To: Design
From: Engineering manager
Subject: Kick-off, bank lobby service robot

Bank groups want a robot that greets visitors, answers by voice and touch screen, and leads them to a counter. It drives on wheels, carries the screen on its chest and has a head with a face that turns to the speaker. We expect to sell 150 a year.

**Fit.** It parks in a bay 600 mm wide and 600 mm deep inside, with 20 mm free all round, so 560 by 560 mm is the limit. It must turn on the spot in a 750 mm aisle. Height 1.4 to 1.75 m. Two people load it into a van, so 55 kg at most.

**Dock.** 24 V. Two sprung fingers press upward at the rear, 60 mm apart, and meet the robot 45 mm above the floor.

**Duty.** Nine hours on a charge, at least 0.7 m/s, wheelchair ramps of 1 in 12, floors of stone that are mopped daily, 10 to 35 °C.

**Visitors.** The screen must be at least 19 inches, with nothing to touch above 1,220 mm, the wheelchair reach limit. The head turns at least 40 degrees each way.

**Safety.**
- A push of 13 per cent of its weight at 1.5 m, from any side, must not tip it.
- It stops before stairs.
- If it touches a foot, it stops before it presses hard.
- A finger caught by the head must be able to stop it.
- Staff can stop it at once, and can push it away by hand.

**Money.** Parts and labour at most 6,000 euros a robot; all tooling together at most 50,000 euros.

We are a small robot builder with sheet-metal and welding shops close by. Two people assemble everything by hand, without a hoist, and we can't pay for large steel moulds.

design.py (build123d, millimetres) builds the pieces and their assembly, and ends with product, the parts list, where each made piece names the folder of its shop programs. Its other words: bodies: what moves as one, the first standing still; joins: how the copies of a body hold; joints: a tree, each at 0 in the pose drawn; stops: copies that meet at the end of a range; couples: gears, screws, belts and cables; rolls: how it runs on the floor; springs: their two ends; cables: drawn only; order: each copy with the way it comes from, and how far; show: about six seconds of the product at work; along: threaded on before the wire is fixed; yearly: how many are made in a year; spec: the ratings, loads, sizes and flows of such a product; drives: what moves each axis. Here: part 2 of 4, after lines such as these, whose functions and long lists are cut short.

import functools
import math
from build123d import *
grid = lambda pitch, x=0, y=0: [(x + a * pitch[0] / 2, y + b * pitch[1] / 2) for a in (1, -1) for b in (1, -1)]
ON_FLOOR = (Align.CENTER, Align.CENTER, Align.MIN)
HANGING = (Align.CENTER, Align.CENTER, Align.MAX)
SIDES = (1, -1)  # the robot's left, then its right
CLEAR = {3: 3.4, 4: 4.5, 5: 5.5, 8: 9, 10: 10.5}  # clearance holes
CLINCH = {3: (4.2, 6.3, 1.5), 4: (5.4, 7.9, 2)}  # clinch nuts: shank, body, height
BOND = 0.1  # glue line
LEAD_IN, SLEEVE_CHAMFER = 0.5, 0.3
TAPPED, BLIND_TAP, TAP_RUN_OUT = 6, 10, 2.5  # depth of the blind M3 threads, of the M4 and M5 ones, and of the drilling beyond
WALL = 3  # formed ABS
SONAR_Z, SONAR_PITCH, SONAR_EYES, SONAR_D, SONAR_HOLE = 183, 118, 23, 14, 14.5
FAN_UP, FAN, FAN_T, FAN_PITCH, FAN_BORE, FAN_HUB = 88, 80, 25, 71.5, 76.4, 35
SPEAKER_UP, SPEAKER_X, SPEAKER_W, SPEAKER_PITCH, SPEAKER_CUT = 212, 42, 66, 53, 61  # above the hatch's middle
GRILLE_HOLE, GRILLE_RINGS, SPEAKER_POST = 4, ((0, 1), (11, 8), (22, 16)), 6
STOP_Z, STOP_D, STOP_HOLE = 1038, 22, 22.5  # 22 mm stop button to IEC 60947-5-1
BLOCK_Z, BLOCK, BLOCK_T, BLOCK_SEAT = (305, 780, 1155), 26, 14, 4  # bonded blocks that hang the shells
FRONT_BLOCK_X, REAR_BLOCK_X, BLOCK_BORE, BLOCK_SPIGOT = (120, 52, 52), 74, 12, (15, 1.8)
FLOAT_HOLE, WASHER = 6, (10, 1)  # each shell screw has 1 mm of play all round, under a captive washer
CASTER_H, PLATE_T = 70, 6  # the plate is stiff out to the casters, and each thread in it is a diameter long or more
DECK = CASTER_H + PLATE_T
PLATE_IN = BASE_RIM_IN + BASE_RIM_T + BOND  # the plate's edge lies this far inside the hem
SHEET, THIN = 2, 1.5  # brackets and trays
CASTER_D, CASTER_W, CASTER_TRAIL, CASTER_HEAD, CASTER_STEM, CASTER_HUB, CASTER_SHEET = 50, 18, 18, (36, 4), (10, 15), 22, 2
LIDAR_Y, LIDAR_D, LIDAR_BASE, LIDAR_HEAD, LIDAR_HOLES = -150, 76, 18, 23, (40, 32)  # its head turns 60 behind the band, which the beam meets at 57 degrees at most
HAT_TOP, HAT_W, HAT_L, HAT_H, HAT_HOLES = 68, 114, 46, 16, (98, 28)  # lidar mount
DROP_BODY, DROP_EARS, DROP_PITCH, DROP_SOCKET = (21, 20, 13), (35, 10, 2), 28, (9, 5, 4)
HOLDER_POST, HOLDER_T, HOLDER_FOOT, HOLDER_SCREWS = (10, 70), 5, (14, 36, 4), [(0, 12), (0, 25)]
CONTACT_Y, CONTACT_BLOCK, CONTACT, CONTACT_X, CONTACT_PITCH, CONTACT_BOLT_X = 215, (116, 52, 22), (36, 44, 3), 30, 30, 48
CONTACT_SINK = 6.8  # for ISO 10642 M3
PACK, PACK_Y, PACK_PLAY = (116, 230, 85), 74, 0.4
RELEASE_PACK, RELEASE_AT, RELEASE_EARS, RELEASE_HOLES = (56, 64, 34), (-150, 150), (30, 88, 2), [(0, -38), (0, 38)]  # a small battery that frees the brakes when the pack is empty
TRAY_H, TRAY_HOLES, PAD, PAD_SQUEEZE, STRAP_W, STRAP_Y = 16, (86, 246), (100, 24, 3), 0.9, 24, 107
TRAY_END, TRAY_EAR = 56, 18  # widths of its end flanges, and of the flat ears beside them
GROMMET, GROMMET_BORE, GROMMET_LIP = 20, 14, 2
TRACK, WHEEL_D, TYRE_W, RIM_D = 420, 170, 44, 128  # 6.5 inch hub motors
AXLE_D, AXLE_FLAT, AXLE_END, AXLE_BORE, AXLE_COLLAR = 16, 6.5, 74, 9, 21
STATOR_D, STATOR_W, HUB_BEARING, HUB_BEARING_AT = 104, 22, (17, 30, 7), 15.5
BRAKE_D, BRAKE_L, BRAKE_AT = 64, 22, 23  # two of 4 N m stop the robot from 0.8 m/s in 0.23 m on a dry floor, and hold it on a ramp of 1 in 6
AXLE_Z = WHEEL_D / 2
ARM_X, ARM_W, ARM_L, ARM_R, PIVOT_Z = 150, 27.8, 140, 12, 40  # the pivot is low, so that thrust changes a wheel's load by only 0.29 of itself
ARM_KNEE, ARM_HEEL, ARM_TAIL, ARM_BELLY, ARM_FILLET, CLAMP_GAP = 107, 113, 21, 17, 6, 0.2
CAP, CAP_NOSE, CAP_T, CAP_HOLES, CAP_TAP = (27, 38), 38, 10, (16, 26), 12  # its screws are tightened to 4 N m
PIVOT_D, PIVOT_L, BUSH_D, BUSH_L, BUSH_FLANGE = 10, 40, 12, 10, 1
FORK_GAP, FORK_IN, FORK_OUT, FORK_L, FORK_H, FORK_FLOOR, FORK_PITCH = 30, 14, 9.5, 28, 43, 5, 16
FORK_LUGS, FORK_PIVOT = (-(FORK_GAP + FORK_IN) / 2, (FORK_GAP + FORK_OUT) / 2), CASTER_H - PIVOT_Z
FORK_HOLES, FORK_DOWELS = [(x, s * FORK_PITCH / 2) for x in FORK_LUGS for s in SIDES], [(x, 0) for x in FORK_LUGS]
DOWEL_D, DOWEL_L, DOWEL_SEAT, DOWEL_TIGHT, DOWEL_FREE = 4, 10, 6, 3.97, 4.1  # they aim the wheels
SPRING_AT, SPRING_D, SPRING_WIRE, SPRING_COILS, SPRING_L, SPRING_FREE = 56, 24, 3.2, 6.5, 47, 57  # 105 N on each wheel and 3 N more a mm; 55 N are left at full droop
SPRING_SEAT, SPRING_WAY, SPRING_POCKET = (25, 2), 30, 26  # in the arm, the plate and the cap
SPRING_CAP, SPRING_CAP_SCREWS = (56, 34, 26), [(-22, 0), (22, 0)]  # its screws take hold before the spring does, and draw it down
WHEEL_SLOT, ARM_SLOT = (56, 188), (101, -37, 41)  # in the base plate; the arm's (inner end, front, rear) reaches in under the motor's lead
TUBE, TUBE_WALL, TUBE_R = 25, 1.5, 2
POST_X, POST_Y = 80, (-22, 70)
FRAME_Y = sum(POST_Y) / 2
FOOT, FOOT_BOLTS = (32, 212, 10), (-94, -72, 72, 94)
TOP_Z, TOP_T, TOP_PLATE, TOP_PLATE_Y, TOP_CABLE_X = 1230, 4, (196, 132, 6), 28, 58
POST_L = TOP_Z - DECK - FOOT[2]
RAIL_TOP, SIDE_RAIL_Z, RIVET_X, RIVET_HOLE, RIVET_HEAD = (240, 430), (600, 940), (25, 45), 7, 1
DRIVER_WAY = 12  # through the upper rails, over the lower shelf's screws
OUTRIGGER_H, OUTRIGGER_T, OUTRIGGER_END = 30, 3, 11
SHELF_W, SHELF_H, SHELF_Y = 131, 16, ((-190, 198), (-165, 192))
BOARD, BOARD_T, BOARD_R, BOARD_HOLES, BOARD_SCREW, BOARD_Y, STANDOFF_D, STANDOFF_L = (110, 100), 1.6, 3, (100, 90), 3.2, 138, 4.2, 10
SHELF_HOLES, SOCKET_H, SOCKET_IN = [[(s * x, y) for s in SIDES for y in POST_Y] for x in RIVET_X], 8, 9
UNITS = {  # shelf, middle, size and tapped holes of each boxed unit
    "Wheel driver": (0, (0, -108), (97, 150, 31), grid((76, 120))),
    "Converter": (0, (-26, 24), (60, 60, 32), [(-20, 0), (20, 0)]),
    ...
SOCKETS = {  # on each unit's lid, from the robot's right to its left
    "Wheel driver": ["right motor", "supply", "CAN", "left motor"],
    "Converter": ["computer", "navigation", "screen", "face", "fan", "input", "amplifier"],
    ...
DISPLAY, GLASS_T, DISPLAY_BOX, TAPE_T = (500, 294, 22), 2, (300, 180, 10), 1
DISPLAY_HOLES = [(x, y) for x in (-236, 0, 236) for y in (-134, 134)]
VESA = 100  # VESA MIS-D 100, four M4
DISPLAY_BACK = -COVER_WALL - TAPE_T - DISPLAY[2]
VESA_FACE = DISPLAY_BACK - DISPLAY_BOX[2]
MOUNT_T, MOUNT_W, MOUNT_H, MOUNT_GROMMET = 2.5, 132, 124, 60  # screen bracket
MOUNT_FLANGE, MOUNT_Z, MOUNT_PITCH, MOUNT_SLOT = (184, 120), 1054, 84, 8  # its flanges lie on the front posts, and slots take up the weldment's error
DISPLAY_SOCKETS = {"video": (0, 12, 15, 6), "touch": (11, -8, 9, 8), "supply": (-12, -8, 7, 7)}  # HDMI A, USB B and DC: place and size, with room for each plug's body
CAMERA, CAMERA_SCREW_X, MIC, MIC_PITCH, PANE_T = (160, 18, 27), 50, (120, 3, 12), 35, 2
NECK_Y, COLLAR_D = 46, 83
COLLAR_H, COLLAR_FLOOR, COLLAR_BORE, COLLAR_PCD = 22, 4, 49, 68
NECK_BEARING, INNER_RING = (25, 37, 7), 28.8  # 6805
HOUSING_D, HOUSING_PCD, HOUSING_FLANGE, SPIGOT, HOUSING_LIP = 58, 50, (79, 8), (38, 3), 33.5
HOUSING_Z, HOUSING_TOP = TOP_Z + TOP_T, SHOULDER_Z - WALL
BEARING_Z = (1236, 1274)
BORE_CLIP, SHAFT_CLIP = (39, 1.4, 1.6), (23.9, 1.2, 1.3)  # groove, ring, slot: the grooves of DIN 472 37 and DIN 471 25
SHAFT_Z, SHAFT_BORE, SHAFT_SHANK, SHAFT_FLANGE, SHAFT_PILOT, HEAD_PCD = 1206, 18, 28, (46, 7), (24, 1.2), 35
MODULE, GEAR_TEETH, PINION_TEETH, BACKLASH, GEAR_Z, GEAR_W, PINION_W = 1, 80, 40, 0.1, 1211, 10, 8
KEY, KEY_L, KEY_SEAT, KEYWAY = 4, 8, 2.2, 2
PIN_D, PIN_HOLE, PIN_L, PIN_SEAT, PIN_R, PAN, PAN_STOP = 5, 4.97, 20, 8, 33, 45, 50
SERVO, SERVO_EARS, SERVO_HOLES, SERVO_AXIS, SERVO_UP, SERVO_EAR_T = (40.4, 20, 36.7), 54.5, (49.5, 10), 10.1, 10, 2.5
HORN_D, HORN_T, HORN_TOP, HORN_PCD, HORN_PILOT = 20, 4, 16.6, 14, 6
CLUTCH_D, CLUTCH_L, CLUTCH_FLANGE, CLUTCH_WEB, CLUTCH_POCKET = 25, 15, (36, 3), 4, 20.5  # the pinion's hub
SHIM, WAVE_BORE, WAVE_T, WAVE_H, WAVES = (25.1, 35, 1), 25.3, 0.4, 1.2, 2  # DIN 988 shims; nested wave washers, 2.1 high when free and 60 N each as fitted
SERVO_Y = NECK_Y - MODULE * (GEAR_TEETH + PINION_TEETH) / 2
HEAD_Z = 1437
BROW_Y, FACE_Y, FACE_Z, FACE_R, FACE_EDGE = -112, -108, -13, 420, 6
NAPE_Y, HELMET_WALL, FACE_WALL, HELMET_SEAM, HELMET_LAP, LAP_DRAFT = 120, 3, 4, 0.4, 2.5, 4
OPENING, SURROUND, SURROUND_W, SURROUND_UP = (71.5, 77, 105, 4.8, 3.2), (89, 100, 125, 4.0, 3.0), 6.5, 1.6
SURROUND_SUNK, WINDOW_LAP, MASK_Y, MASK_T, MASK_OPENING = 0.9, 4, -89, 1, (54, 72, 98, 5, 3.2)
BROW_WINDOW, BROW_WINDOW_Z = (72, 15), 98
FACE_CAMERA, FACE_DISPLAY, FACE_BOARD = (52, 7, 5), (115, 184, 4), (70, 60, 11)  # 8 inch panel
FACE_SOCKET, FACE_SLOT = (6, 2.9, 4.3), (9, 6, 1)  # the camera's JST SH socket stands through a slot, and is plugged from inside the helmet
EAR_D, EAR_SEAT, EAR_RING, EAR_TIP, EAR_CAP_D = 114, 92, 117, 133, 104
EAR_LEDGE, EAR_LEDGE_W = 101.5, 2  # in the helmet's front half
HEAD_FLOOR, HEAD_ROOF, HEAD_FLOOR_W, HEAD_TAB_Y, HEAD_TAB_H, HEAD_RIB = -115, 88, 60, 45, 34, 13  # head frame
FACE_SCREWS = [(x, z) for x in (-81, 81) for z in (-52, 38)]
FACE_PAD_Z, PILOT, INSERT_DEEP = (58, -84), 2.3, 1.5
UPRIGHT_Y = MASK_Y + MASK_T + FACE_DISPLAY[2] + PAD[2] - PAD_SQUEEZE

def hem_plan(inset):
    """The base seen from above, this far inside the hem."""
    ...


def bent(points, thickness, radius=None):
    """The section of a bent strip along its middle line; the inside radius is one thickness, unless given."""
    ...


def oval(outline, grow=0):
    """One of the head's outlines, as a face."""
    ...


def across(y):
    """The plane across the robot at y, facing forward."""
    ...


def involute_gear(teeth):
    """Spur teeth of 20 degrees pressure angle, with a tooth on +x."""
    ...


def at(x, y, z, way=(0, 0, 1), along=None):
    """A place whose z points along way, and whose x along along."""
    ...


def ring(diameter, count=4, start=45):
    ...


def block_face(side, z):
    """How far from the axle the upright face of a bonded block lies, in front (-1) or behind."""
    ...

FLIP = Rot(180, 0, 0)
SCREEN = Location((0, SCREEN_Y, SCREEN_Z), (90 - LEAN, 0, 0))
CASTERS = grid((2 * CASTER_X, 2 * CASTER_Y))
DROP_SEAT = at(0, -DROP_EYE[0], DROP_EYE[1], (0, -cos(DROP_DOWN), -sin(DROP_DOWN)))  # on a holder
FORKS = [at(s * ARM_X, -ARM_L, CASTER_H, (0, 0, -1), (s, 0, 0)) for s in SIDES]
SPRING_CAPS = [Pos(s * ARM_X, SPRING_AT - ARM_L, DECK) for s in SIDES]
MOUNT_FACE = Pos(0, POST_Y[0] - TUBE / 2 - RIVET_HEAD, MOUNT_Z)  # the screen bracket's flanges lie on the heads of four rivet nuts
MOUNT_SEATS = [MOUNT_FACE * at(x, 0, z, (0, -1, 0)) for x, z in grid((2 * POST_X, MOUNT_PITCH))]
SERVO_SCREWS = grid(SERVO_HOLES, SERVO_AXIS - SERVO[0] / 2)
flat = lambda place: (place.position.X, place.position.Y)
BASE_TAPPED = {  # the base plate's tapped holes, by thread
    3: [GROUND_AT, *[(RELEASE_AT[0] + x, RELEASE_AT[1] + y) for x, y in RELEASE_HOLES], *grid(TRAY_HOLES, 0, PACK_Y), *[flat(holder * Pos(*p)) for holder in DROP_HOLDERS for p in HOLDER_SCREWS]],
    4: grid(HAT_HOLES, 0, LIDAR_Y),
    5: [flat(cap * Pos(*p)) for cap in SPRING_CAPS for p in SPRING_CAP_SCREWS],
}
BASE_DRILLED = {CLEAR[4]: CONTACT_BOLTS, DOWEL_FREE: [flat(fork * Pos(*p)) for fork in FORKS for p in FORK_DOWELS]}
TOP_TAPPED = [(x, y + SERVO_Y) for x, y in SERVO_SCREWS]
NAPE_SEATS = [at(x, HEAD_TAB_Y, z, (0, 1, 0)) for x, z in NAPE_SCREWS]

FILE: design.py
def make_face_mask():
    with BuildPart() as mask:
        with BuildSketch():
            add(oval(OPENING, WINDOW_LAP))
            add(oval(MASK_OPENING), mode=Mode.SUBTRACT)
        extrude(amount=MASK_T)
    return mask.part


def make_brow_window():
    with BuildPart() as window:
        with BuildSketch():
            Ellipse(BROW_WINDOW[0] / 2, BROW_WINDOW[1] / 2)
        extrude(amount=PANE_T)
    return window.part


def make_ear_ring():
    """Its front half is rebated, and seats on the helmet's ledge."""
    height, rebate = EAR_RING - EAR_SEAT, EAR_LEDGE + BOND - EAR_SEAT
    with BuildPart() as ear:
        Cylinder(EAR_D / 2, height, align=ON_FLOOR)
        fillet(ear.edges().sort_by(Axis.Z)[-1], 4)
        with BuildSketch():
            with Locations((HELMET_LAP + HELMET_SEAM, 0)):
                Rectangle(EAR_D, EAR_D + 2, align=(Align.MAX, Align.CENTER))
            Circle(EAR_D / 2 - EAR_LEDGE_W, mode=Mode.SUBTRACT)
        extrude(amount=rebate, mode=Mode.SUBTRACT)
        Cylinder(EAR_D / 2 - EAR_LEDGE_W - 2, height - 5, align=ON_FLOOR, mode=Mode.SUBTRACT)
        with Locations((0, 0, rebate + 2)):
            Cylinder(EAR_D / 2 - 2.5, height - rebate - 7, align=ON_FLOOR, mode=Mode.SUBTRACT)
        Hole(EAR_CAP_D / 2 - 4)
    return ear.part


def make_ear_cap():
    rise, edge = EAR_TIP - EAR_RING, EAR_CAP_D / 2
    with BuildPart() as cap:
        with BuildSketch(Plane.XZ):
            Ellipse(edge, rise)
            split(bisect_by=Plane.XZ, keep=Keep.BOTTOM)
            Rectangle(2 * (edge - 4.2), 8)  # spigot
            Ellipse(edge - 6.2, rise - 2.2, mode=Mode.SUBTRACT)
            Rectangle(2 * (edge - 6.2), 8, align=(Align.CENTER, Align.MAX), mode=Mode.SUBTRACT)
            split(bisect_by=Plane.YZ)
        revolve(axis=Axis.Z)
    return cap.part


def make_neck_collar():
    """Reaches into the helmet's chin as a labyrinth."""
    with BuildPart() as collar:
        Cylinder(COLLAR_D / 2, COLLAR_H, align=ON_FLOOR)
        chamfer(collar.edges().sort_by(Axis.Z)[-1], LEAD_IN)
        with Locations((0, 0, COLLAR_FLOOR)):
            Cylinder(COLLAR_D / 2 - 2.5, COLLAR_H, align=ON_FLOOR, mode=Mode.SUBTRACT)
        Cylinder(COLLAR_BORE / 2 + 2, COLLAR_H - 2, align=ON_FLOOR)
        Hole(COLLAR_BORE / 2)
        with Locations(ring(COLLAR_PCD)):
            Hole(CLEAR[4] / 2)
    return collar.part


def make_head_frame():
    """An upright behind the face display, a ribbed floor on the neck shaft, a roof, and a tab on each for the helmet's rear."""
    mid, front, top = HEAD_FLOOR + SHEET / 2, UPRIGHT_Y + SHEET / 2, FACE_PAD_Z[0] + PAD[1] / 2 + 2
    low, wide = FACE_PAD_Z[1] - PAD[1] / 2 - 2, FACE_SCREWS[-1][0] + 5
    side = bent([(front, low + 1), (front, mid), (HEAD_TAB_Y - SHEET / 2, mid), (HEAD_TAB_Y - SHEET / 2, HEAD_FLOOR + HEAD_TAB_H)], SHEET)
    roof = bent([(front, top - 1), (front, HEAD_ROOF - SHEET / 2), (HEAD_TAB_Y - SHEET / 2, HEAD_ROOF - SHEET / 2), (HEAD_TAB_Y - SHEET / 2, HEAD_ROOF - HEAD_TAB_H)], SHEET)
    rib_x = HEAD_FLOOR_W / 2 + 3 * SHEET
    ribs = bent([(-rib_x, HEAD_FLOOR + HEAD_RIB), (-rib_x, mid), (rib_x, mid), (rib_x, HEAD_FLOOR + HEAD_RIB)], SHEET)
    half = [(PAD[0] / 2 + 2, low), (wide, FACE_SCREWS[0][1] - 6), (wide, FACE_SCREWS[1][1] + 6), (PAD[0] / 2 + 2, top)]
    with BuildPart() as frame:
        extrude(Plane.YZ * side, HEAD_FLOOR_W / 2, both=True)
        extrude(across(HEAD_TAB_Y - 8) * ribs, HEAD_TAB_Y - UPRIGHT_Y - 16, dir=(0, -1, 0))
        with BuildSketch(across(UPRIGHT_Y + SHEET)) as upright:
            Polygon(*half, *[(-x, z) for x, z in half[::-1]], align=None)
            fillet(upright.vertices(), 5)
            with Locations((0, FACE_Z)):
                RectangleRounded(FACE_BOARD[0] + 30, FACE_BOARD[1] + 30, 8, mode=Mode.SUBTRACT)
            with Locations(FACE_SCREWS):
                Circle(CLEAR[3] / 2, mode=Mode.SUBTRACT)
        extrude(amount=SHEET)
        extrude(Plane.YZ * roof, HEAD_FLOOR_W / 2, both=True)
        with Locations((0, 0, mid)):
            Cylinder(SHAFT_PILOT[0] / 2 + 0.15, 2 * SHEET, mode=Mode.SUBTRACT)
            with Locations(ring(HEAD_PCD)):
                Cylinder(CLEAR[4] / 2, 2 * SHEET, mode=Mode.SUBTRACT)
        with Locations([(x, y, HEAD_ROOF) for x, y in ring(HEAD_PCD)]):
            Cylinder(CLEAR[8] / 2, 4 * SHEET, mode=Mode.SUBTRACT)  # the screws and their driver pass here
        with Locations(NAPE_SEATS):
            Cylinder(CLINCH[3][0] / 2, 4 * SHEET, mode=Mode.SUBTRACT)
    return frame.part


# ---- Chassis
def make_base_plate():
    with BuildPart() as plate:
        with BuildSketch() as plan:
            add(hem_plan(PLATE_IN))
            with Locations([(s * TRACK / 2, 0) for s in SIDES]):
                Rectangle(*WHEEL_SLOT, mode=Mode.SUBTRACT)
            with Locations([(s * (TRACK / 2 + ARM_SLOT[0]) / 2, sum(ARM_SLOT[1:]) / 2) for s in SIDES]):
                Rectangle(TRACK / 2 - ARM_SLOT[0], ARM_SLOT[2] - ARM_SLOT[1], mode=Mode.SUBTRACT)
            fillet([v for v in plan.vertices() if 1 < abs(v.Y) < WHEEL_SLOT[1] / 2 + 1], 4)
            for d, holes in (*BASE_TAPPED.items(), *BASE_DRILLED.items(), (GROMMET, [(0, CONTACT_Y)]), (CLEAR[CASTER_STEM[0]], CASTERS), (SPRING_WAY, [flat(cap) for cap in SPRING_CAPS]),
                             (CLEAR[5], [flat(fork * Pos(*p)) for fork in FORKS for p in FORK_HOLES]), (CLEAR[8], [(s * POST_X, FRAME_Y + y) for s in SIDES for y in FOOT_BOLTS])):
                with Locations(holes):
                    Circle(d / 2, mode=Mode.SUBTRACT)
        extrude(amount=PLATE_T)
    return plate.part


def make_pivot_fork():
    """It hangs under the plate. x = 0 is the middle of the arm; the shoulder screw passes the outer lug and seats on the inner one."""
    with BuildPart() as fork:
        with BuildSketch():
            with Locations(((FORK_OUT - FORK_IN) / 2, 0)):
                RectangleRounded(FORK_IN + FORK_GAP + FORK_OUT, FORK_L, 2)
        extrude(amount=FORK_H)
        with Locations((0, 0, FORK_FLOOR)):
            Box(FORK_GAP, FORK_L, FORK_H, align=ON_FLOOR, mode=Mode.SUBTRACT)
        with Locations(at(0, 0, FORK_PIVOT, (1, 0, 0))):
            Cylinder(PIVOT_D / 2, PIVOT_L, align=ON_FLOOR, mode=Mode.SUBTRACT)  # reamed
            Cylinder(8 / 2, PIVOT_L, align=HANGING, mode=Mode.SUBTRACT)  # M8
        with Locations(at(FORK_GAP / 2 + FORK_OUT, 0, FORK_PIVOT, (1, 0, 0))):
            Cone(PIVOT_D / 2, PIVOT_D / 2 + LEAD_IN, LEAD_IN, align=HANGING, mode=Mode.SUBTRACT)
        with Locations(FORK_HOLES):
            Cylinder(5 / 2, BLIND_TAP, align=ON_FLOOR, mode=Mode.SUBTRACT)  # M5
            Cylinder(4.2 / 2, BLIND_TAP + TAP_RUN_OUT, align=ON_FLOOR, mode=Mode.SUBTRACT)
        with Locations(FORK_DOWELS):
            Cylinder(DOWEL_TIGHT / 2, DOWEL_SEAT + 1, align=ON_FLOOR, mode=Mode.SUBTRACT)  # reamed
    return fork.part


AXLE_RISE = AXLE_Z - PIVOT_Z
ARM_SEAT = AXLE_RISE + AXLE_FLAT - CLAMP_GAP  # the cap bears on the axle's flat, just above this face


def arm_side():
    """From the pivot, x toward the axle."""
    tail = ARM_L + ARM_TAIL
    with BuildSketch() as side:
        Polygon((0, ARM_R), (0, -ARM_R), (ARM_HEEL, -ARM_R), (tail, AXLE_RISE - ARM_BELLY), (tail, ARM_SEAT), (ARM_L - ARM_TAIL, ARM_SEAT), (ARM_KNEE, ARM_R), align=None)
        fillet([v for v in side.vertices() if v.X > 1 and v.Y < AXLE_RISE], ARM_FILLET)
        fillet(side.vertices().group_by(Axis.Y)[-1], 2)
        Circle(ARM_R)
        with Locations((ARM_L, AXLE_RISE)):
            Circle(AXLE_D / 2, mode=Mode.SUBTRACT)
            Rectangle(AXLE_D, AXLE_D, align=(Align.CENTER, Align.MIN), mode=Mode.SUBTRACT)
    return side.sketch


def make_swing_arm():
    with BuildPart() as arm:
        extrude(Plane.YZ * arm_side(), ARM_W / 2, both=True)
        with Locations([at(s * ARM_W / 2, 0, 0, (s, 0, 0)) for s in SIDES]):
            Cylinder(BUSH_D / 2, ARM_W, align=HANGING, mode=Mode.SUBTRACT)  # reamed for the bushes
            Cone(BUSH_D / 2, BUSH_D / 2 + LEAD_IN, LEAD_IN, align=HANGING, mode=Mode.SUBTRACT)
        with Locations((0, SPRING_AT, ARM_R)):
            Hole(SPRING_SEAT[0] / 2, SPRING_SEAT[1])
        with Locations([(x, y, ARM_SEAT) for x, y in grid(CAP_HOLES, 0, ARM_L)]):
            Hole(5 / 2, CAP_TAP)  # M5
            Hole(4.2 / 2, CAP_TAP + TAP_RUN_OUT)
    return arm.part


def make_axle_cap():
    """Clamps the axle by its flat; its nose comes down on the droop buffer."""
    with BuildPart() as cap:
        with BuildSketch():
            with Locations((0, -CAP_NOSE / 2)):
                RectangleRounded(CAP[0], CAP[1] + CAP_NOSE, 3)
            with Locations(grid(CAP_HOLES)):
                Circle(CLEAR[5] / 2, mode=Mode.SUBTRACT)
        extrude(amount=CAP_T)
    return cap.part


SPRING_Z = PIVOT_Z + ARM_R - SPRING_SEAT[1]  # its lower end


def make_spring_cap():
    with BuildPart() as cap:
        with BuildSketch():
            RectangleRounded(*SPRING_CAP[:2], 5)
            with Locations(SPRING_CAP_SCREWS):
                Circle(CLEAR[5] / 2, mode=Mode.SUBTRACT)
        extrude(amount=SPRING_CAP[2])
        Cylinder(SPRING_POCKET / 2, SPRING_Z + SPRING_L - DECK, align=ON_FLOOR, mode=Mode.SUBTRACT)
        Cone(SPRING_POCKET / 2 + LEAD_IN, SPRING_POCKET / 2, LEAD_IN, align=ON_FLOOR, mode=Mode.SUBTRACT)
    return cap.part


def make_wheel_spring():
    with BuildPart() as spring:
        Cylinder(SPRING_D / 2, SPRING_L, align=ON_FLOOR)
        Hole(SPRING_D / 2 - SPRING_WIRE)
    return spring.part


DROP_SCREWS = [(s * DROP_PITCH / 2, 0) for s in SIDES]


def make_sensor_holder():
    """A slim post through the lidar's plane, behind its forward half turn, with a head that aims a drop sensor at the floor."""
    post, high = HOLDER_POST
    with BuildPart() as holder:
        with BuildSketch():
            with Locations((0, -post / 2)):
                RectangleRounded(*HOLDER_FOOT[:2], 3, align=(Align.CENTER, Align.MIN))
            with Locations(HOLDER_SCREWS):
                Circle(CLEAR[3] / 2, mode=Mode.SUBTRACT)
        extrude(amount=HOLDER_FOOT[2])
        with BuildSketch():
            RectangleRounded(post, post, 2)
        extrude(amount=high)
        with BuildSketch(Plane(DROP_SEAT)):
            RectangleRounded(DROP_EARS[0] + 1, DROP_BODY[1] + 4, 3)
            Rectangle(DROP_SOCKET[0] + 2, DROP_SOCKET[1] + 2, mode=Mode.SUBTRACT)
            with Locations(DROP_SCREWS):
                Circle(1.7 / 2, mode=Mode.SUBTRACT)
        extrude(amount=-HOLDER_T)
    return holder.part


def make_lidar_mount():
    top, foot, leg = HAT_H - SHEET / 2, SHEET / 2, HAT_TOP / 2 - SHEET / 2
    with BuildPart() as mount:
        extrude(Plane.XZ * bent([(-HAT_W / 2, foot), (-leg, foot), (-leg, top), (leg, top), (leg, foot), (HAT_W / 2, foot)], SHEET), HAT_L / 2, both=True)
        with Locations(grid(HAT_HOLES)):
            Hole(CLEAR[4] / 2)
        with Locations(grid(LIDAR_HOLES)):
            Hole(CLEAR[3] / 2)
    return mount.part


def make_contact_block():
    """Insulates the two charging contacts under the base plate; z = 0 is its lower face."""
    with BuildPart() as block:
        with BuildSketch():
            RectangleRounded(*CONTACT_BLOCK[:2], 5)
        extrude(amount=CONTACT_BLOCK[2])
        with Locations((0, 0, 9)):
            Box(2 * CONTACT_BOLT_X - 12, CONTACT_BLOCK[1] - 6, CONTACT_BLOCK[2], align=ON_FLOOR, mode=Mode.SUBTRACT)
        with Locations([(s * (CONTACT_X - 10), 0) for s in SIDES]):
            Hole(4)  # the leads, soldered to the contacts' backs
        with Locations(grid((2 * CONTACT_X, CONTACT_PITCH))):
            Hole(2)  # heat-set inserts M3
        with Locations([(s * CONTACT_BOLT_X, 0, CONTACT_BLOCK[2]) for s in SIDES]):
            Hole(2.5, 8 + INSERT_DEEP)  # and M4
    return block.part


def make_charging_contact():
    with BuildPart() as contact:
        with BuildSketch():
            RectangleRounded(*CONTACT[:2], 4)
        extrude(amount=CONTACT[2])
        with Locations([(0, s * CONTACT_PITCH / 2, CONTACT[2]) for s in SIDES]):
            CounterSinkHole(CLEAR[3] / 2, CONTACT_SINK / 2, counter_sink_angle=90)
    return contact.part


def make_battery_tray():
    x, y = (size / 2 + PACK_PLAY + THIN / 2 for size in PACK[:2])
    channel = lambda half: bent([(-half, TRAY_H), (-half, THIN / 2), (half, THIN / 2), (half, TRAY_H)], THIN)
    with BuildPart() as tray:
        extrude(Plane.XZ * channel(x), y - 5, both=True)
        extrude(Plane.YZ * channel(y), TRAY_END / 2, both=True)
        with BuildSketch():
            with GridLocations(TRAY_HOLES[0], 0, 2, 1):
                RectangleRounded(TRAY_EAR, TRAY_HOLES[1] + 10, 3)
        extrude(amount=THIN)
        with Locations(grid(TRAY_HOLES)):
            Hole(CLEAR[3] / 2)
    return tray.part


PACK_Z = DECK + THIN + PAD[2] - PAD_SQUEEZE
STRAP_Z = PACK_Z + PACK[2] + PAD[2] - PAD_SQUEEZE  # the strap's underside


def make_battery_strap():
    leg, top, end = PACK[0] / 2 + PACK_PLAY + 2 * THIN + 0.25, STRAP_Z + THIN / 2 - DECK - FOOT[2], POST_X + 10
    with BuildPart() as strap:
        extrude(Plane.XZ * bent([(-end, THIN / 2), (-leg, THIN / 2), (-leg, top), (leg, top), (leg, THIN / 2), (end, THIN / 2)], THIN), STRAP_W / 2, both=True)
        with Locations((-POST_X, 0), (POST_X, 0)):
            Hole(CLEAR[5] / 2)
    return strap.part


def make_foam_pad():
    with BuildPart() as pad:
        with BuildSketch():
            RectangleRounded(*PAD[:2], 2)
        extrude(amount=PAD[2])
    return pad.part


# ---- Frame
def make_tube(length):
    with BuildPart() as tube:
        with BuildSketch():
            RectangleRounded(TUBE, TUBE, TUBE_R)
            RectangleRounded(TUBE - 2 * TUBE_WALL, TUBE - 2 * TUBE_WALL, TUBE_R - TUBE_WALL, mode=Mode.SUBTRACT)
        extrude(amount=length)
    return tube.part


VENT_D, VENT_UP = 4, 20  # lets the air out of a tube while it is welded
MOUNT_HOLES = [MOUNT_Z + s * MOUNT_PITCH / 2 - DECK - FOOT[2] for s in SIDES]
CROSS_RAIL_L, SIDE_RAIL_L = 2 * POST_X - TUBE, POST_Y[1] - POST_Y[0] - TUBE


def make_front_post():
    with BuildPart() as post:
        add(make_tube(POST_L))
        with Locations([at(0, -TUBE / 2, z, (0, -1, 0)) for z in MOUNT_HOLES]):
            Hole(RIVET_HOLE / 2, 2 * TUBE_WALL)
    return post.part


def make_rear_post():
    with BuildPart() as post:
        add(make_tube(POST_L))
        with Locations(at(0, 0, VENT_UP, (1, 0, 0))):
            Hole(VENT_D / 2)
    return post.part


def rail_places(level):
    return [at(0, TUBE / 2, CROSS_RAIL_L / 2 + s * RIVET_X[level], (0, 1, 0)) for s in SIDES]


def make_cross_rail(level=0):
    with BuildPart() as rail:
        add(make_tube(CROSS_RAIL_L))
        with Locations(rail_places(level)):
            Hole(RIVET_HOLE / 2, 2 * TUBE_WALL)
    return rail.part


def make_upper_rail():
    with BuildPart() as rail:
        add(make_cross_rail(1))
        with Locations(rail_places(0)):
            Hole(DRIVER_WAY / 2)
    return rail.part


def make_side_rail():
    with BuildPart() as rail:
        add(make_tube(SIDE_RAIL_L))
        with Locations(at(0, 0, SIDE_RAIL_L / 2, (1, 0, 0))):
            Hole(VENT_D / 2)
    return rail.part


def make_foot_bar():
    with BuildPart() as bar:
        with BuildSketch():
            RectangleRounded(*FOOT[:2], 4)
            with Locations([(0, y) for y in FOOT_BOLTS]):
                Circle(8 / 2, mode=Mode.SUBTRACT)  # M8
            with Locations((0, STRAP_Y - FRAME_Y)):
                Circle(5 / 2, mode=Mode.SUBTRACT)  # M5, for the battery strap
        extrude(amount=FOOT[2])
    return bar.part


def make_top_plate():
    slot = PIN_D + 1
    with BuildPart() as plate:
        with BuildSketch():
            with Locations((0, TOP_PLATE_Y)):
                RectangleRounded(*TOP_PLATE)
            with Locations((0, NECK_Y)):
                Circle(SPIGOT[0] / 2 + 0.1, mode=Mode.SUBTRACT)
                SlotArc(CenterArc((0, 0), PIN_R, 90 - PAN_STOP + 1, 2 * PAN_STOP - 2), slot, mode=Mode.SUBTRACT)  # its ends stop the head
                with Locations(ring(HOUSING_PCD)):
                    Circle(CLEAR[4] / 2, mode=Mode.SUBTRACT)
            with Locations((SERVO_AXIS - SERVO[0] / 2, SERVO_Y)):
                RectangleRounded(SERVO[0] + 0.6, SERVO[1] + 0.6, 1, mode=Mode.SUBTRACT)
            with Locations(TOP_TAPPED):
                Circle(3 / 2, mode=Mode.SUBTRACT)  # M3
            with Locations((TOP_CABLE_X, FRAME_Y)):
                Circle(GROMMET / 2, mode=Mode.SUBTRACT)
        extrude(amount=TOP_T)
    return plate.part


def make_outrigger(level):
    """Ties two posts together and reaches out to a block of each shell; the same strip serves both sides."""
    x, front_x = POST_X + TUBE / 2 + OUTRIGGER_T / 2, FRONT_BLOCK_X[level]
    front, rear = (side * (block_face(side, BLOCK_Z[level]) - OUTRIGGER_T / 2) for side in (-1, 1))
    line = [(front_x + math.copysign(OUTRIGGER_END, front_x - x), front), (x, front), (x, rear), (REAR_BLOCK_X - OUTRIGGER_END, rear)]
    with BuildPart() as strip:
        extrude(bent(line, OUTRIGGER_T).moved(Pos(0, 0, -OUTRIGGER_H / 2)), OUTRIGGER_H, dir=(0, 0, 1))
        for place, d in (((front_x, front), FLOAT_HOLE), ((REAR_BLOCK_X, rear), CLINCH[4][0])):
            with Locations(at(*place, 0, (0, 1, 0))):
                Cylinder(d / 2, 2 * OUTRIGGER_T, mode=Mode.SUBTRACT)
    return strip.part


def make_lower_outrigger():
    return make_outrigger(0)


def make_upper_outrigger():
    return make_outrigger(1)


def make_top_outrigger():
    return make_outrigger(2)


def make_shelf(level):
    half, (front, rear) = SHELF_W / 2 - SHEET / 2, SHELF_Y[level]
    with BuildPart() as shelf:
        extrude(across(rear) * bent([(-half, SHELF_H), (-half, SHEET / 2), (half, SHEET / 2), (half, SHELF_H)], SHEET), rear - front, dir=(0, -1, 0))
        with Locations(SHELF_HOLES[level]):
            Hole(CLEAR[5] / 2)
        with Locations([(x + dx, y + dy) for on, (x, y), _, holes in UNITS.values() if on == level for dx, dy in holes]):
            Hole(CLEAR[3] / 2)
        with Locations(grid(BOARD_HOLES, 0, BOARD_Y)):
            Hole(STANDOFF_D / 2)
    return shelf.part


def make_lower_shelf():
    return make_shelf(0)


def make_upper_shelf():
    return make_shelf(1)


def make_board():
    """The bare laminate of the power board and of the base controller."""
    with BuildPart() as board:
        with BuildSketch():
            RectangleRounded(*BOARD, BOARD_R)
            with Locations(grid(BOARD_HOLES)):
                Circle(BOARD_SCREW / 2, mode=Mode.SUBTRACT)
        extrude(amount=BOARD_T)
    return board.part


def make_power_board():
    return make_board()


def make_base_controller():
    return make_board()


def make_screen_bracket():
    """In the screen's frame: its web takes the display by VESA 100, and its flanges lie on the front posts."""
    half, web, knee = (MOUNT_W - MOUNT_T) / 2, VESA_FACE - MOUNT_T / 2, 3 * MOUNT_T
    posts, (wide, high) = SCREEN.inverse() * MOUNT_FACE, MOUNT_FLANGE
    ends = [(posts * Pos(0, -knee, s * high / 2)).position for s in SIDES]
    with BuildPart() as bracket:
        extrude(Plane.XZ * bent([(-half, VESA_FACE - knee), (-half, web), (half, web), (half, VESA_FACE - knee)], MOUNT_T), MOUNT_H / 2, both=True)
        for side in SIDES:
            with BuildSketch(Plane.YZ.offset(side * half)):
                Polygon(*[(s * MOUNT_H / 2, VESA_FACE - knee) for s in SIDES], *[(end.Y, end.Z) for end in ends[::-1]], align=None)
            extrude(amount=MOUNT_T / 2, both=True)
            extrude(posts * bent([(side * half, -knee), (side * half, -MOUNT_T / 2), (side * wide / 2, -MOUNT_T / 2)], MOUNT_T), high / 2, both=True)
        with Locations(grid((VESA, VESA))):
            Hole(CLEAR[4] / 2)
        Hole(MOUNT_GROMMET / 2)
        with BuildSketch(*[Plane(SCREEN.inverse() * seat) for seat in MOUNT_SEATS]):
            SlotOverall(MOUNT_SLOT, CLEAR[5] + 0.5)
        extrude(amount=MOUNT_T, mode=Mode.SUBTRACT)
    return bracket.part


# ---- Neck drive
CLIP_SEAT = BEARING_Z[1] + NECK_BEARING[2] + 0.1  # the bore circlip's groove starts here


def make_neck_housing():
    """In the robot's heights: one bore takes both bearings."""
    flange = HOUSING_TOP - HOUSING_FLANGE[1]
    with BuildPart() as housing:
        for d, low, high in ((SPIGOT[0], HOUSING_Z - SPIGOT[1], HOUSING_Z), (HOUSING_D, HOUSING_Z, flange), (HOUSING_FLANGE[0], flange, HOUSING_TOP)):
            with Locations((0, 0, low)):
                Cylinder(d / 2, high - low, align=ON_FLOOR)
        for d, low, high in ((HOUSING_LIP, TOP_Z, HOUSING_TOP), (NECK_BEARING[1], BEARING_Z[0], HOUSING_TOP), (BORE_CLIP[0], CLIP_SEAT, CLIP_SEAT + BORE_CLIP[2])):
            with Locations((0, 0, low)):
                Cylinder(d / 2, high - low, align=ON_FLOOR, mode=Mode.SUBTRACT)
        rims = housing.edges().filter_by(GeomType.CIRCLE).group_by(Axis.Z)
        chamfer([rims[0].sort_by(SortBy.RADIUS)[-1], *rims[-1]], LEAD_IN)
        with Locations([(x, y, HOUSING_TOP) for x, y in ring(COLLAR_PCD)]):
            Hole(4 / 2, HOUSING_FLANGE[1])  # M4
        with Locations([(x, y, HOUSING_Z) for x, y in ring(HOUSING_PCD)]):
            Cylinder(4 / 2, BLIND_TAP, align=ON_FLOOR, mode=Mode.SUBTRACT)  # M4
            Cylinder(3.3 / 2, BLIND_TAP + TAP_RUN_OUT, align=ON_FLOOR, mode=Mode.SUBTRACT)
    return housing.part


SHAFT_TOP = HEAD_Z + HEAD_FLOOR
SHAFT_SHOULDER = BEARING_Z[1] + NECK_BEARING[2]

SHAFT_GROOVE = GEAR_Z - SHAFT_CLIP[2] - 0.1
KEY_Z = GEAR_Z + GEAR_W / 2 + 0.5


def make_neck_shaft():
    """In the robot's heights: hollow for the head's cables."""
    flange = SHAFT_TOP - SHAFT_FLANGE[1]
    with BuildPart() as shaft:
        for d, low, high in ((NECK_BEARING[0], SHAFT_Z, SHAFT_GROOVE), (SHAFT_CLIP[0], SHAFT_GROOVE, SHAFT_GROOVE + SHAFT_CLIP[2]), (NECK_BEARING[0], SHAFT_GROOVE + SHAFT_CLIP[2], SHAFT_SHOULDER),
                             (SHAFT_SHANK, SHAFT_SHOULDER, flange), (SHAFT_FLANGE[0], flange, SHAFT_TOP), (SHAFT_PILOT[0], SHAFT_TOP, SHAFT_TOP + SHAFT_PILOT[1])):
            with Locations((0, 0, low)):
                Cylinder(d / 2, high - low, align=ON_FLOOR)
        with Locations((0, 0, SHAFT_Z)):
            Cylinder(SHAFT_BORE / 2, 2 * (SHAFT_TOP - SHAFT_Z), align=ON_FLOOR, mode=Mode.SUBTRACT)
        rims = shaft.edges().filter_by(GeomType.CIRCLE).group_by(Axis.Z)
        chamfer([*rims[0], *rims[-1]], LEAD_IN)
        with BuildSketch(across(KEY_SEAT - NECK_BEARING[0] / 2)):
            with Locations((0, KEY_Z)):
                SlotOverall(KEY_L, KEY, rotation=90)
        extrude(amount=KEY, mode=Mode.SUBTRACT)
        with Locations([(x, y, SHAFT_TOP) for x, y in ring(HEAD_PCD)]):
            Hole(4 / 2, SHAFT_FLANGE[1])  # M4
    return shaft.part


def make_sleeve(outside, bore, length):
    with BuildPart() as sleeve:
        Cylinder(outside / 2, length, align=ON_FLOOR)
        Hole(bore / 2)
        chamfer(sleeve.edges().filter_by(GeomType.CIRCLE).group_by(Axis.Z)[-1], SLEEVE_CHAMFER)
    return sleeve.part


BEARING_SPACER = (NECK_BEARING[1] - 0.2, HOUSING_LIP, BEARING_Z[1] - BEARING_Z[0] - NECK_BEARING[2])
INNER_SPACER = (SHAFT_SHANK + 0.6, NECK_BEARING[0] + 0.2, BEARING_SPACER[2])  # carries the press's force past the balls
GEAR_SPACER = (*INNER_SPACER[:2], BEARING_Z[0] - GEAR_Z - GEAR_W - 0.1)


def make_bearing_spacer():
    return make_sleeve(*BEARING_SPACER)


def make_inner_spacer():
    return make_sleeve(*INNER_SPACER)


def make_gear_spacer():
    return make_sleeve(*GEAR_SPACER)


GEAR_BORE, PINION_BORE, CLUTCH_BORE = NECK_BEARING[0] + 0.1, CLUTCH_D + 0.1, HORN_PILOT + 0.1


def make_pan_gear():
    with BuildPart() as gear:
        extrude(involute_gear(GEAR_TEETH), GEAR_W, dir=(0, 0, 1))
        with Locations((0, 0, GEAR_W)):
            CounterSinkHole(GEAR_BORE / 2, GEAR_BORE / 2 + LEAD_IN, counter_sink_angle=90)
        Box(NECK_BEARING[0] / 2 + KEYWAY, KEY, 3 * GEAR_W, align=(Align.MIN, Align.CENTER, Align.CENTER), mode=Mode.SUBTRACT)
        with Locations((-PIN_R, 0)):
            Hole(PIN_HOLE / 2)
    return gear.part


def make_pan_pinion():
    with BuildPart() as pinion:
        extrude(involute_gear(PINION_TEETH), PINION_W, dir=(0, 0, 1))
        with Locations((0, 0, PINION_W)):
            CounterSinkHole(PINION_BORE / 2, PINION_BORE / 2 + LEAD_IN, counter_sink_angle=90)
    return pinion.part


WAVE_SEAT = PINION_W + SHIM[2] + WAVE_H + (WAVES - 1) * WAVE_T  # under the hub's flange
CLUTCH_GROOVE = WAVE_SEAT + SHIM[2]


def make_clutch_hub():
    """z = 0 lies on the servo's horn. Wave washers press the pinion to the flange with 120 N, so it slips at 0.75 N m, a third of the servo's stall:
    1.5 N m at the head, or 20 N on a finger under the chin. The controller sees that load, lets go, and later finds the middle again between the head's two stops."""
    with BuildPart() as hub:
        Cylinder(CLUTCH_FLANGE[0] / 2, CLUTCH_FLANGE[1], align=ON_FLOOR)
        Cylinder(CLUTCH_D / 2, CLUTCH_L, align=HANGING)
        chamfer(hub.edges().sort_by(Axis.Z)[0], LEAD_IN)
        with Locations((0, 0, -CLUTCH_GROOVE - SHAFT_CLIP[2])):
            add(make_ring(SHAFT_CLIP[0], CLUTCH_FLANGE[0], SHAFT_CLIP[2]), mode=Mode.SUBTRACT)
        Cylinder(CLUTCH_POCKET / 2, CLUTCH_FLANGE[1], align=ON_FLOOR, mode=Mode.SUBTRACT)  # for the horn
        with Locations((0, 0, -CLUTCH_WEB)):
            Cylinder(CLUTCH_POCKET / 2, CLUTCH_L, align=HANGING, mode=Mode.SUBTRACT)  # for the screws' heads
        CounterSinkHole(CLUTCH_BORE / 2, CLUTCH_BORE / 2 + LEAD_IN, counter_sink_angle=90)
        with Locations(ring(HORN_PCD)):
            Hole(CLEAR[3] / 2, CLUTCH_WEB)
    return hub.part


# ---- Bought units
def make_hub_stator():
    """Axle and wound stator; z runs outward from the wheel's middle plane, and the axle's flat faces +y."""
    collar = TRACK / 2 - ARM_X - ARM_W / 2
    with BuildPart() as stator:
        for d, low, high in ((AXLE_D, -AXLE_END, -collar), (AXLE_COLLAR, -collar, -TYRE_W / 2 - 1), (HUB_BEARING[0], -TYRE_W / 2 - 1, 19)):
            with Locations((0, 0, low)):
                Cylinder(d / 2, high - low, align=ON_FLOOR)
        with Locations((0, AXLE_FLAT, -AXLE_END)):
            Box(AXLE_D, AXLE_D, AXLE_END - collar, align=(Align.CENTER, Align.MIN, Align.MIN), mode=Mode.SUBTRACT)
        with BuildSketch():
            Circle(STATOR_D / 2)
            with PolarLocations(STATOR_D / 2 - 8, 27):
                Rectangle(18, 3, mode=Mode.SUBTRACT)  # slots between the wound teeth
            with PolarLocations(22, 6):
                Circle(7, mode=Mode.SUBTRACT)
        extrude(amount=STATOR_W / 2, both=True)
        with Locations((0, 0, -AXLE_END)):
            Cylinder(AXLE_BORE / 2, AXLE_END - 20, align=ON_FLOOR, mode=Mode.SUBTRACT)  # the lead leaves here
    return stator.part


def make_hub_brake():
    """On the axle, against the wheel's inner cover; coil, springs and disc inside aren't drawn."""
    with BuildPart() as brake:
        with Locations((0, 0, -BRAKE_AT)):
            Cylinder(BRAKE_D / 2, BRAKE_L, align=HANGING)
        chamfer(brake.edges().sort_by(Axis.Z)[0], 1.5)
        Hole(AXLE_COLLAR / 2)
    return brake.part


def make_hub_rotor():
    with BuildPart() as rotor:
        Cylinder(RIM_D / 2, TYRE_W - 4)
        Cylinder(24, TYRE_W)
        chamfer(rotor.edges().filter_by(GeomType.CIRCLE).group_by(SortBy.RADIUS)[-1], 1.5)
        Cylinder(STATOR_D / 2 + 3.5, STATOR_W + 6, mode=Mode.SUBTRACT)
        Cylinder(HUB_BEARING[1] / 2, 38, mode=Mode.SUBTRACT)
        Cylinder(HUB_BEARING[0] / 2 + 0.3, TYRE_W, align=HANGING, mode=Mode.SUBTRACT)
        with Locations((0, 0, 19)):
            Cylinder(HUB_BEARING[0] / 2 + 1, 1, align=ON_FLOOR, mode=Mode.SUBTRACT)
        with Locations((0, 0, TYRE_W / 2 - 2), (0, 0, 2 - TYRE_W / 2)), PolarLocations(RIM_D / 2 - 6, 6):
            Cylinder(2.7, 3)  # the side covers' screws
    return rotor.part


def make_hub_magnets():
    with BuildPart() as magnets:
        Cylinder(STATOR_D / 2 + 3.5, STATOR_W)
        Hole(STATOR_D / 2 + 0.5)
        with PolarLocations(STATOR_D / 2, 30):
            Box(5, 1, STATOR_W, mode=Mode.SUBTRACT)
    return magnets.part


def make_ring(bore, outside, width):
    with BuildPart() as part:
        Cylinder(outside / 2, width, align=ON_FLOOR)
        Hole(bore / 2)
    return part.part


def make_tyre():
    with BuildPart() as tyre:
        Cylinder(WHEEL_D / 2, TYRE_W)
        fillet(tyre.edges().filter_by(GeomType.CIRCLE), 11)
        Hole(RIM_D / 2)
        with Locations((0, 0, -6), (0, 0, 6)):
            Torus(WHEEL_D / 2, 1.5, mode=Mode.SUBTRACT)  # tread grooves
    return tyre.part


def make_caster_plate():
    """The swivel's head, with its threaded stem."""
    under = CASTER_HEAD[1] + CASTER_SHEET + 0.4
    with BuildPart() as plate:
        Cylinder(CASTER_HEAD[0] / 2, CASTER_HEAD[1], align=HANGING)  # upper ball race
        fillet(plate.edges().sort_by(Axis.Z)[-1], 2)
        Cylinder(6, under, align=HANGING)  # king pin
        with Locations((0, 0, -under)):
            Cylinder(8.5, 2, align=HANGING)
        Cylinder(CASTER_STEM[0] / 2, CASTER_STEM[1], align=ON_FLOOR)
        chamfer(plate.edges().sort_by(Axis.Z)[-1], 1)
        with BuildSketch(Plane.XY.offset(CASTER_STEM[1])):
            RegularPolygon(5 / 2, 6, major_radius=False)  # a key holds the stem while its nut is tightened
        extrude(amount=-5, mode=Mode.SUBTRACT)
    return plate.part


CASTER_AXLE = at(-CASTER_TRAIL, 0, CASTER_D / 2 - CASTER_H, (0, 1, 0))


def make_caster_fork():
    top, leg = -CASTER_HEAD[1] - 0.2, 0.7 * CASTER_HEAD[0]
    with BuildPart() as fork:
        with BuildSketch(Plane.XY.offset(top)):
            Circle(CASTER_HEAD[0] / 2)
            Rectangle(leg, CASTER_HUB + 2 * CASTER_SHEET)
            Circle(6.1, mode=Mode.SUBTRACT)
        extrude(amount=-CASTER_SHEET)
        with BuildSketch(*[across(s * (CASTER_HUB + CASTER_SHEET) / 2) for s in SIDES]):
            with Locations((0, top - CASTER_SHEET / 2)):
                Rectangle(leg, CASTER_SHEET)
            with Locations((-CASTER_TRAIL, CASTER_D / 2 - CASTER_H)):
                Circle(8)
            make_hull()
        extrude(amount=CASTER_SHEET / 2, both=True)
        with Locations(CASTER_AXLE):
            Cylinder(3, CASTER_HUB + 2 * CASTER_SHEET)
        with BuildSketch(*[Plane(CASTER_AXLE * turn * Pos(0, 0, CASTER_HUB / 2 + CASTER_SHEET)) for turn in (Location(), FLIP)]):
            RegularPolygon(5, 6)
        extrude(amount=3)
    return fork.part


def make_caster_wheel():
    with BuildPart() as wheel:
        with Locations(CASTER_AXLE):
            Cylinder(CASTER_D / 2, CASTER_W)
            fillet(wheel.edges().filter_by(GeomType.CIRCLE), 3.2)
            with Locations((0, 0, CASTER_W / 2), (0, 0, -CASTER_W / 2)):
                Cylinder(CASTER_D / 3, 12, mode=Mode.SUBTRACT)
            Cylinder(7.4, CASTER_HUB - 0.4)
            Hole(3.1)
    return wheel.part


def make_battery():
    with BuildPart() as pack:
        Box(*PACK, align=ON_FLOOR)
        fillet(pack.edges(), 4)
        with Locations((0, PACK[1] / 2, PACK[2] - 22)):
            Box(30, 16, 14)  # keyed socket for the main lead
    return pack.part


def make_release_battery():
    """Its case has two ears, and a keyed socket on its lid."""
    with BuildPart() as pack:
        with BuildSketch():
            RectangleRounded(*RELEASE_EARS[:2], 4)
            with Locations(RELEASE_HOLES):
                Circle(CLEAR[3] / 2, mode=Mode.SUBTRACT)
        extrude(amount=RELEASE_EARS[2])
        Box(*RELEASE_PACK, align=ON_FLOOR)
        with Locations((0, 0, RELEASE_PACK[2])):
            Box(12, 8, SOCKET_H, align=ON_FLOOR)
    return pack.part


def make_lidar_base():
    with BuildPart() as base:
        Cylinder(LIDAR_D / 2, LIDAR_BASE, align=ON_FLOOR)
        chamfer(base.edges().filter_by(GeomType.CIRCLE), 1)
        with Locations(grid(LIDAR_HOLES)):
            Cylinder(3 / 2, TAPPED, align=ON_FLOOR, mode=Mode.SUBTRACT)
    return base.part


def make_lidar_head():
    with BuildPart() as head:
        Cylinder(LIDAR_D / 2 - 2, LIDAR_HEAD, align=ON_FLOOR)
        fillet(head.edges().sort_by(Axis.Z)[-1], 4)
        with Locations(at(0, -LIDAR_D / 2, LIDAR_HEAD / 2, (0, -1, 0))):
            Cylinder(7, 12, mode=Mode.SUBTRACT)  # one lens sends and receives, so the band's refraction doesn't change the range
    return head.part


def make_drop_sensor():
    """Its back is on z = 0, and it looks along z."""
    with BuildPart() as sensor:
        with BuildSketch():
            SlotOverall(*DROP_EARS[:2])
            with Locations(DROP_SCREWS):
                Circle(2.4 / 2, mode=Mode.SUBTRACT)
        extrude(amount=DROP_EARS[2])
        with BuildSketch():
            RectangleRounded(*DROP_BODY[:2], 3)
        extrude(amount=DROP_BODY[2])
        with Locations((-5, 0, DROP_BODY[2]), (5, 0, DROP_BODY[2])):
            Hole(4, 1)  # lenses
        Box(*DROP_SOCKET, align=HANGING)  # keyed socket
    return sensor.part


def make_sonar():
    """z = 0 is the inside of the shell."""
    with BuildPart() as sonar:
        with BuildSketch():
            RectangleRounded(SONAR_EYES + SONAR_D + 8, SONAR_D + 6, 3)
        extrude(amount=-12)
        with GridLocations(SONAR_EYES, 0, 2, 1):
            Cylinder(SONAR_D / 2, WALL, align=ON_FLOOR)
        chamfer(sonar.edges().group_by(Axis.Z)[-1], 0.8)
        with Locations((0, 0, -12)):
            Box(12, 6, 5, align=HANGING)  # keyed socket
    return sonar.part


def socket_pitch(name):
    return (UNITS[name][2][0] - 4) / len(SOCKETS[name])


def make_unit(name, fins=0):
    """A boxed electronic unit, tapped from below, with a row of keyed sockets on its lid."""
    _, _, (width, length, height), holes = UNITS[name]
    with BuildPart() as unit:
        Box(width, length, height, align=ON_FLOOR)
        fillet(unit.edges().filter_by(Axis.Z), 3)
        if fins:
            with Locations((0, -12, height)), GridLocations((width - 8) / fins, 0, fins, 1):
                Box(3.5, length - 18, 14, mode=Mode.SUBTRACT)
        with Locations((0, length / 2 - SOCKET_IN, height)), GridLocations(socket_pitch(name), 0, len(SOCKETS[name]), 1):
            Box(0.8 * socket_pitch(name), 15, SOCKET_H, align=ON_FLOOR)  # flat plugs stand edgeways
        with Locations(holes):
            Cylinder(3 / 2, TAPPED, align=ON_FLOOR, mode=Mode.SUBTRACT)
    return unit.part


def make_touch_display():
    """In the screen's frame: the chassis, with the controller's box behind it."""
    with BuildPart() as display:
        with Locations((0, 0, DISPLAY_BACK)):
            Box(*DISPLAY[:2], DISPLAY[2] - GLASS_T, align=ON_FLOOR)
            Box(*DISPLAY_BOX, align=HANGING)
            with Locations(DISPLAY_HOLES):
                Cylinder(3 / 2, TAPPED, align=ON_FLOOR, mode=Mode.SUBTRACT)
        for x, y, wide, high in DISPLAY_SOCKETS.values():
            with Locations((x, y, VESA_FACE)):
                Box(wide, high, DISPLAY_BOX[2], align=ON_FLOOR, mode=Mode.SUBTRACT)
        with Locations((0, 0, VESA_FACE)):
            Box(MOUNT_GROMMET + 10, MOUNT_GROMMET + 10, 8, mode=Mode.SUBTRACT)  # the sockets' recess
            with Locations(grid((VESA, VESA))):
                Cylinder(4 / 2, BLIND_TAP, align=ON_FLOOR, mode=Mode.SUBTRACT)
    return display.part


def make_touch_glass():
    with BuildPart() as glass:
        Box(*DISPLAY[:2], GLASS_T, align=HANGING)
    return glass.part


def make_depth_camera():
    with BuildPart() as camera:
        with BuildSketch():
            SlotOverall(*CAMERA[:2])
        extrude(amount=CAMERA[2])
        with Locations([(x, 0, CAMERA[2]) for x in (-62, -26, 36, 62)]):
            Hole(5, 2)  # projector, colour and infrared lenses
        with Locations((-CAMERA_SCREW_X, 0), (CAMERA_SCREW_X, 0)):
            Cylinder(3 / 2, TAPPED, align=ON_FLOOR, mode=Mode.SUBTRACT)
    return camera.part


def make_microphone_array():
    with BuildPart() as array:
        Box(*MIC)
        with Locations(at(0, MIC[1] / 2, 0, (0, 1, 0))), GridLocations(MIC_PITCH, 0, 4, 1):
            Hole(1, 1)
    return array.part


def make_face_display():
    """z = 0 is the glass; its driver board lies behind."""
    with BuildPart() as display:
        Box(*FACE_DISPLAY, align=HANGING)
        with Locations((0, 0, -FACE_DISPLAY[2])):
            Box(*FACE_BOARD, align=HANGING)
    return display.part


def make_face_camera():
    with BuildPart() as camera:
        Box(*FACE_CAMERA, align=HANGING)
        Hole(2, 1)
        with Locations((0, 0, -FACE_CAMERA[2])):
            Box(*FACE_SOCKET, align=HANGING)  # keyed socket
    return camera.part


def make_speaker():
    """The flange's face is on z = 0, and the sound goes to +z."""
    with BuildPart() as speaker:
        with BuildSketch():
            RectangleRounded(SPEAKER_W, SPEAKER_W, 6)
            with Locations(grid((SPEAKER_PITCH, SPEAKER_PITCH))):
                Circle(3.6 / 2, mode=Mode.SUBTRACT)
        extrude(amount=-1.5)
        Cone(18, SPEAKER_CUT / 2, 19, align=HANGING)  # basket
        with Locations((0, 0, -19)):
            Cylinder(22.5, 14, align=HANGING)  # magnet
        Cylinder(SPEAKER_CUT / 2, SPEAKER_POST - SHEET, align=ON_FLOOR)  # gasket
        with Locations((0, 0, SPEAKER_POST - SHEET)):
            Cone(9, SPEAKER_CUT / 2 - 3, 18, align=HANGING, mode=Mode.SUBTRACT)  # cone
    return speaker.part


def make_fan_frame():
    """The outlet face is on z = 0."""
    with BuildPart() as frame:
        with BuildSketch(Plane.XY, Plane.XY.offset(FAN_T - 4)):
            RectangleRounded(FAN, FAN, 3.5)
        extrude(amount=4)
        Cylinder(FAN / 2 - 0.2, FAN_T, align=ON_FLOOR)
        Hole(FAN_BORE / 2)
        Cylinder(FAN_HUB / 2, 3, align=ON_FLOOR)
        with PolarLocations(0, 2):
            Box(FAN_BORE + 1, 4, 3, align=ON_FLOOR)
        Box(4, FAN_BORE + 1, 3, align=ON_FLOOR)
        with Locations(grid((FAN_PITCH, FAN_PITCH))):
            Hole(4.3 / 2)
    return frame.part


def make_fan_rotor():
    with BuildPart() as rotor:
        with Locations((0, 0, 3)):
            Cylinder(FAN_HUB / 2, FAN_T - 3.5, align=ON_FLOOR)
        with Locations((0, 0, FAN_T / 2 + 1.5)), PolarLocations((FAN_HUB + FAN_BORE) / 4 - 3, 7):
            Box((FAN_BORE - FAN_HUB) / 2 + 1, 22, 1.2, rotation=(50, 0, 0))
    return rotor.part


def make_stop_body():
    with BuildPart() as body:
        Cylinder(29.5 / 2, 11, align=ON_FLOOR)
        fillet(body.edges().group_by(Axis.Z)[-1], 1.2)
        Cylinder(STOP_D / 2, 13, align=HANGING)
        with Locations((0, 0, 11)):
            Hole(9.1, 6)  # the head's stem slides here
    return body.part


def make_stop_head():
    with BuildPart() as head:
        with Locations((0, 0, 39)):
            Cylinder(40 / 2, 19, align=HANGING)
        fillet(head.edges().group_by(Axis.Z)[-1], 9.5)
        with Locations((0, 0, 10.2)):
            Cylinder(9.05, 10, align=ON_FLOOR)
    return head.part


def make_stop_contacts():
    with BuildPart() as contacts:
        with Locations((0, 0, -13)):
            Box(29.5, 29.5, 6, align=HANGING)
        with Locations((0, 0, -19)), GridLocations(10, 0, 2, 1):
            Box(9.7, 38, 28, align=HANGING)
    return contacts.part


def make_panel_part(thread, rim, depth, mouth, sunk):
    """A push button or a socket in a threaded barrel; its rim seats on the panel at z = 0."""
    with BuildPart() as part:
        Cylinder(rim / 2, 2, align=ON_FLOOR)
        chamfer(part.edges().sort_by(Axis.Z)[-1], 0.8)
        Cylinder(thread / 2, depth, align=HANGING)
        with Locations((0, 0, 2)):
            Hole(mouth / 2, sunk)
        with Locations((-3, 0, -depth), (3, 0, -depth)):
            Box(0.5, 2.8, 5, align=HANGING)  # solder tags
    return part.part


def make_panel_nut(thread, flats, height):
    with BuildPart() as nut:
        with BuildSketch():
            RegularPolygon(flats / 2, 6, major_radius=False)
            Circle(thread / 2, mode=Mode.SUBTRACT)
        extrude(amount=height)
    return nut.part


def make_servo_case():
    """The ears' underside is on z = 0, and the output on the z axis."""
    with BuildPart() as case:
        with Locations((SERVO_AXIS - SERVO[0] / 2, 0)):
            with Locations((0, 0, SERVO_UP)):
                Box(*SERVO, align=HANGING)
            fillet(case.edges().filter_by(Axis.Z), 1)
            Box(SERVO_EARS, SERVO[1], SERVO_EAR_T, align=ON_FLOOR)
        with Locations(SERVO_SCREWS):
            Hole(4.4 / 2)  # their play sets the gears' mesh
        with Locations((0, 0, SERVO_UP)):
            Cylinder(6.5, 1.6, align=ON_FLOOR)
        with Locations((0, 0, SERVO_UP + 1.6)):
            Hole(3, 8)
    return case.part


def make_servo_output():
    """The splined shaft with its round metal horn."""
    with BuildPart() as output:
        with Locations((0, 0, HORN_TOP)):
            Cylinder(5.9 / 2, 12.5, align=HANGING)
            Cylinder(HORN_D / 2, HORN_T, align=HANGING)
            Cylinder(HORN_PILOT / 2, 2, align=ON_FLOOR)
        with Locations(ring(HORN_PCD)):
            Hole(3 / 2)
    return output.part


# ---- Standard parts
HEX_KEY = {3: 2.5, 4: 3, 5: 4, 6: 5, 8: 6}


def make_cap_screw(thread, length):
    """ISO 4762."""
    with BuildPart() as screw:
        Cylinder({3: 5.5, 4: 7, 5: 8.5, 8: 13}[thread] / 2, thread, align=ON_FLOOR)
        Cylinder(thread / 2, length, align=HANGING)
        chamfer([screw.edges().sort_by(Axis.Z)[k] for k in (0, -1)], thread / 10)
        with BuildSketch(Plane.XY.offset(thread)):
            RegularPolygon(HEX_KEY[thread] / 2, 6, major_radius=False)
        extrude(amount=-0.55 * thread, mode=Mode.SUBTRACT)
    return screw.part


def make_washer_screw(thread, length):
    """A cap screw with a captive washer, which bears on z = 0."""
    with BuildPart() as screw:
        with Locations((0, 0, WASHER[1])):
            add(make_cap_screw(thread, length))
        Cylinder(WASHER[0] / 2, WASHER[1], align=ON_FLOOR)
    return screw.part


def make_button_screw(thread, length):
    """ISO 7380."""
    head, high = {3: 5.7, 4: 7.6, 5: 9.5}[thread] / 2, 0.55 * thread
    with BuildPart() as screw:
        with BuildSketch(Plane.XZ):
            with BuildLine():
                Polyline((0.4 * thread, high), (0, high), (0, -length), (0.4 * thread, -length), (thread / 2, thread / 10 - length), (thread / 2, 0), (head, 0), (head, 0.15 * high))
                RadiusArc((head, 0.15 * high), (0.4 * thread, high), -1.2 * head)
            make_face()
        revolve(axis=Axis.Z)
        with BuildSketch(Plane.XY.offset(high)):
            RegularPolygon({3: 2, 4: 2.5, 5: 3}[thread] / 2, 6, major_radius=False)
        extrude(amount=-0.6 * high, mode=Mode.SUBTRACT)
    return screw.part


def make_countersunk_screw(thread, length):
    """ISO 10642."""
    with BuildPart() as screw:
        Cone(thread / 2, 1.12 * thread, 0.62 * thread, align=HANGING)
        Cylinder(thread / 2, length, align=HANGING)
        with BuildSketch():
            RegularPolygon(thread / 3, 6, major_radius=False)
        extrude(amount=-0.4 * thread, mode=Mode.SUBTRACT)
    return screw.part


def make_tapping_screw(thread, length):
    high = 0.8 * thread
    with BuildPart() as screw:
        Cylinder(0.95 * thread, high, align=ON_FLOOR)
        fillet(screw.edges().sort_by(Axis.Z)[-1], 0.4 * thread)
        Cylinder(thread / 2, length - high, align=HANGING)
        with Locations((0, 0, high - length)):
            Cone(thread / 10, thread / 2, high, align=HANGING)
        with Locations((0, 0, high)), PolarLocations(0, 2, angular_range=180):
            Box(thread, thread / 5, high, mode=Mode.SUBTRACT)
    return screw.part


def make_shoulder_screw(shoulder, length, thread, threaded, head, high):
    """ISO 7379; the shoulder's end seats on z = 0."""
    with BuildPart() as screw:
        Cylinder(shoulder / 2 - 0.02, length, align=ON_FLOOR)
        Cylinder(thread / 2, threaded, align=HANGING)
        with Locations((0, 0, length)):
            Cylinder(head / 2, high, align=ON_FLOOR)
        chamfer([screw.edges().sort_by(Axis.Z)[k] for k in (0, -1)], LEAD_IN)
        with BuildSketch(Plane.XY.offset(length + high)):
            RegularPolygon(shoulder / 4, 6, major_radius=False)
        extrude(amount=-0.6 * high, mode=Mode.SUBTRACT)
    return screw.part


def make_flanged(bore, body, length, flange, thick):
    """A bush, clinch nut or rivet nut: its flange stands on z = 0, and its body hangs below."""
    with BuildPart() as part:
        Cylinder(flange / 2, thick, align=ON_FLOOR)
        Cylinder(body / 2, length, align=HANGING)
        Hole(bore / 2)
    return part.part


def make_clinch_nut(thread):
    shank, body, high = CLINCH[thread]
    return make_flanged(thread, shank, 0.9, body, high)


def make_rivet_nut():
    return make_flanged(5, RIVET_HOLE - 0.1, 12, 10, RIVET_HEAD)
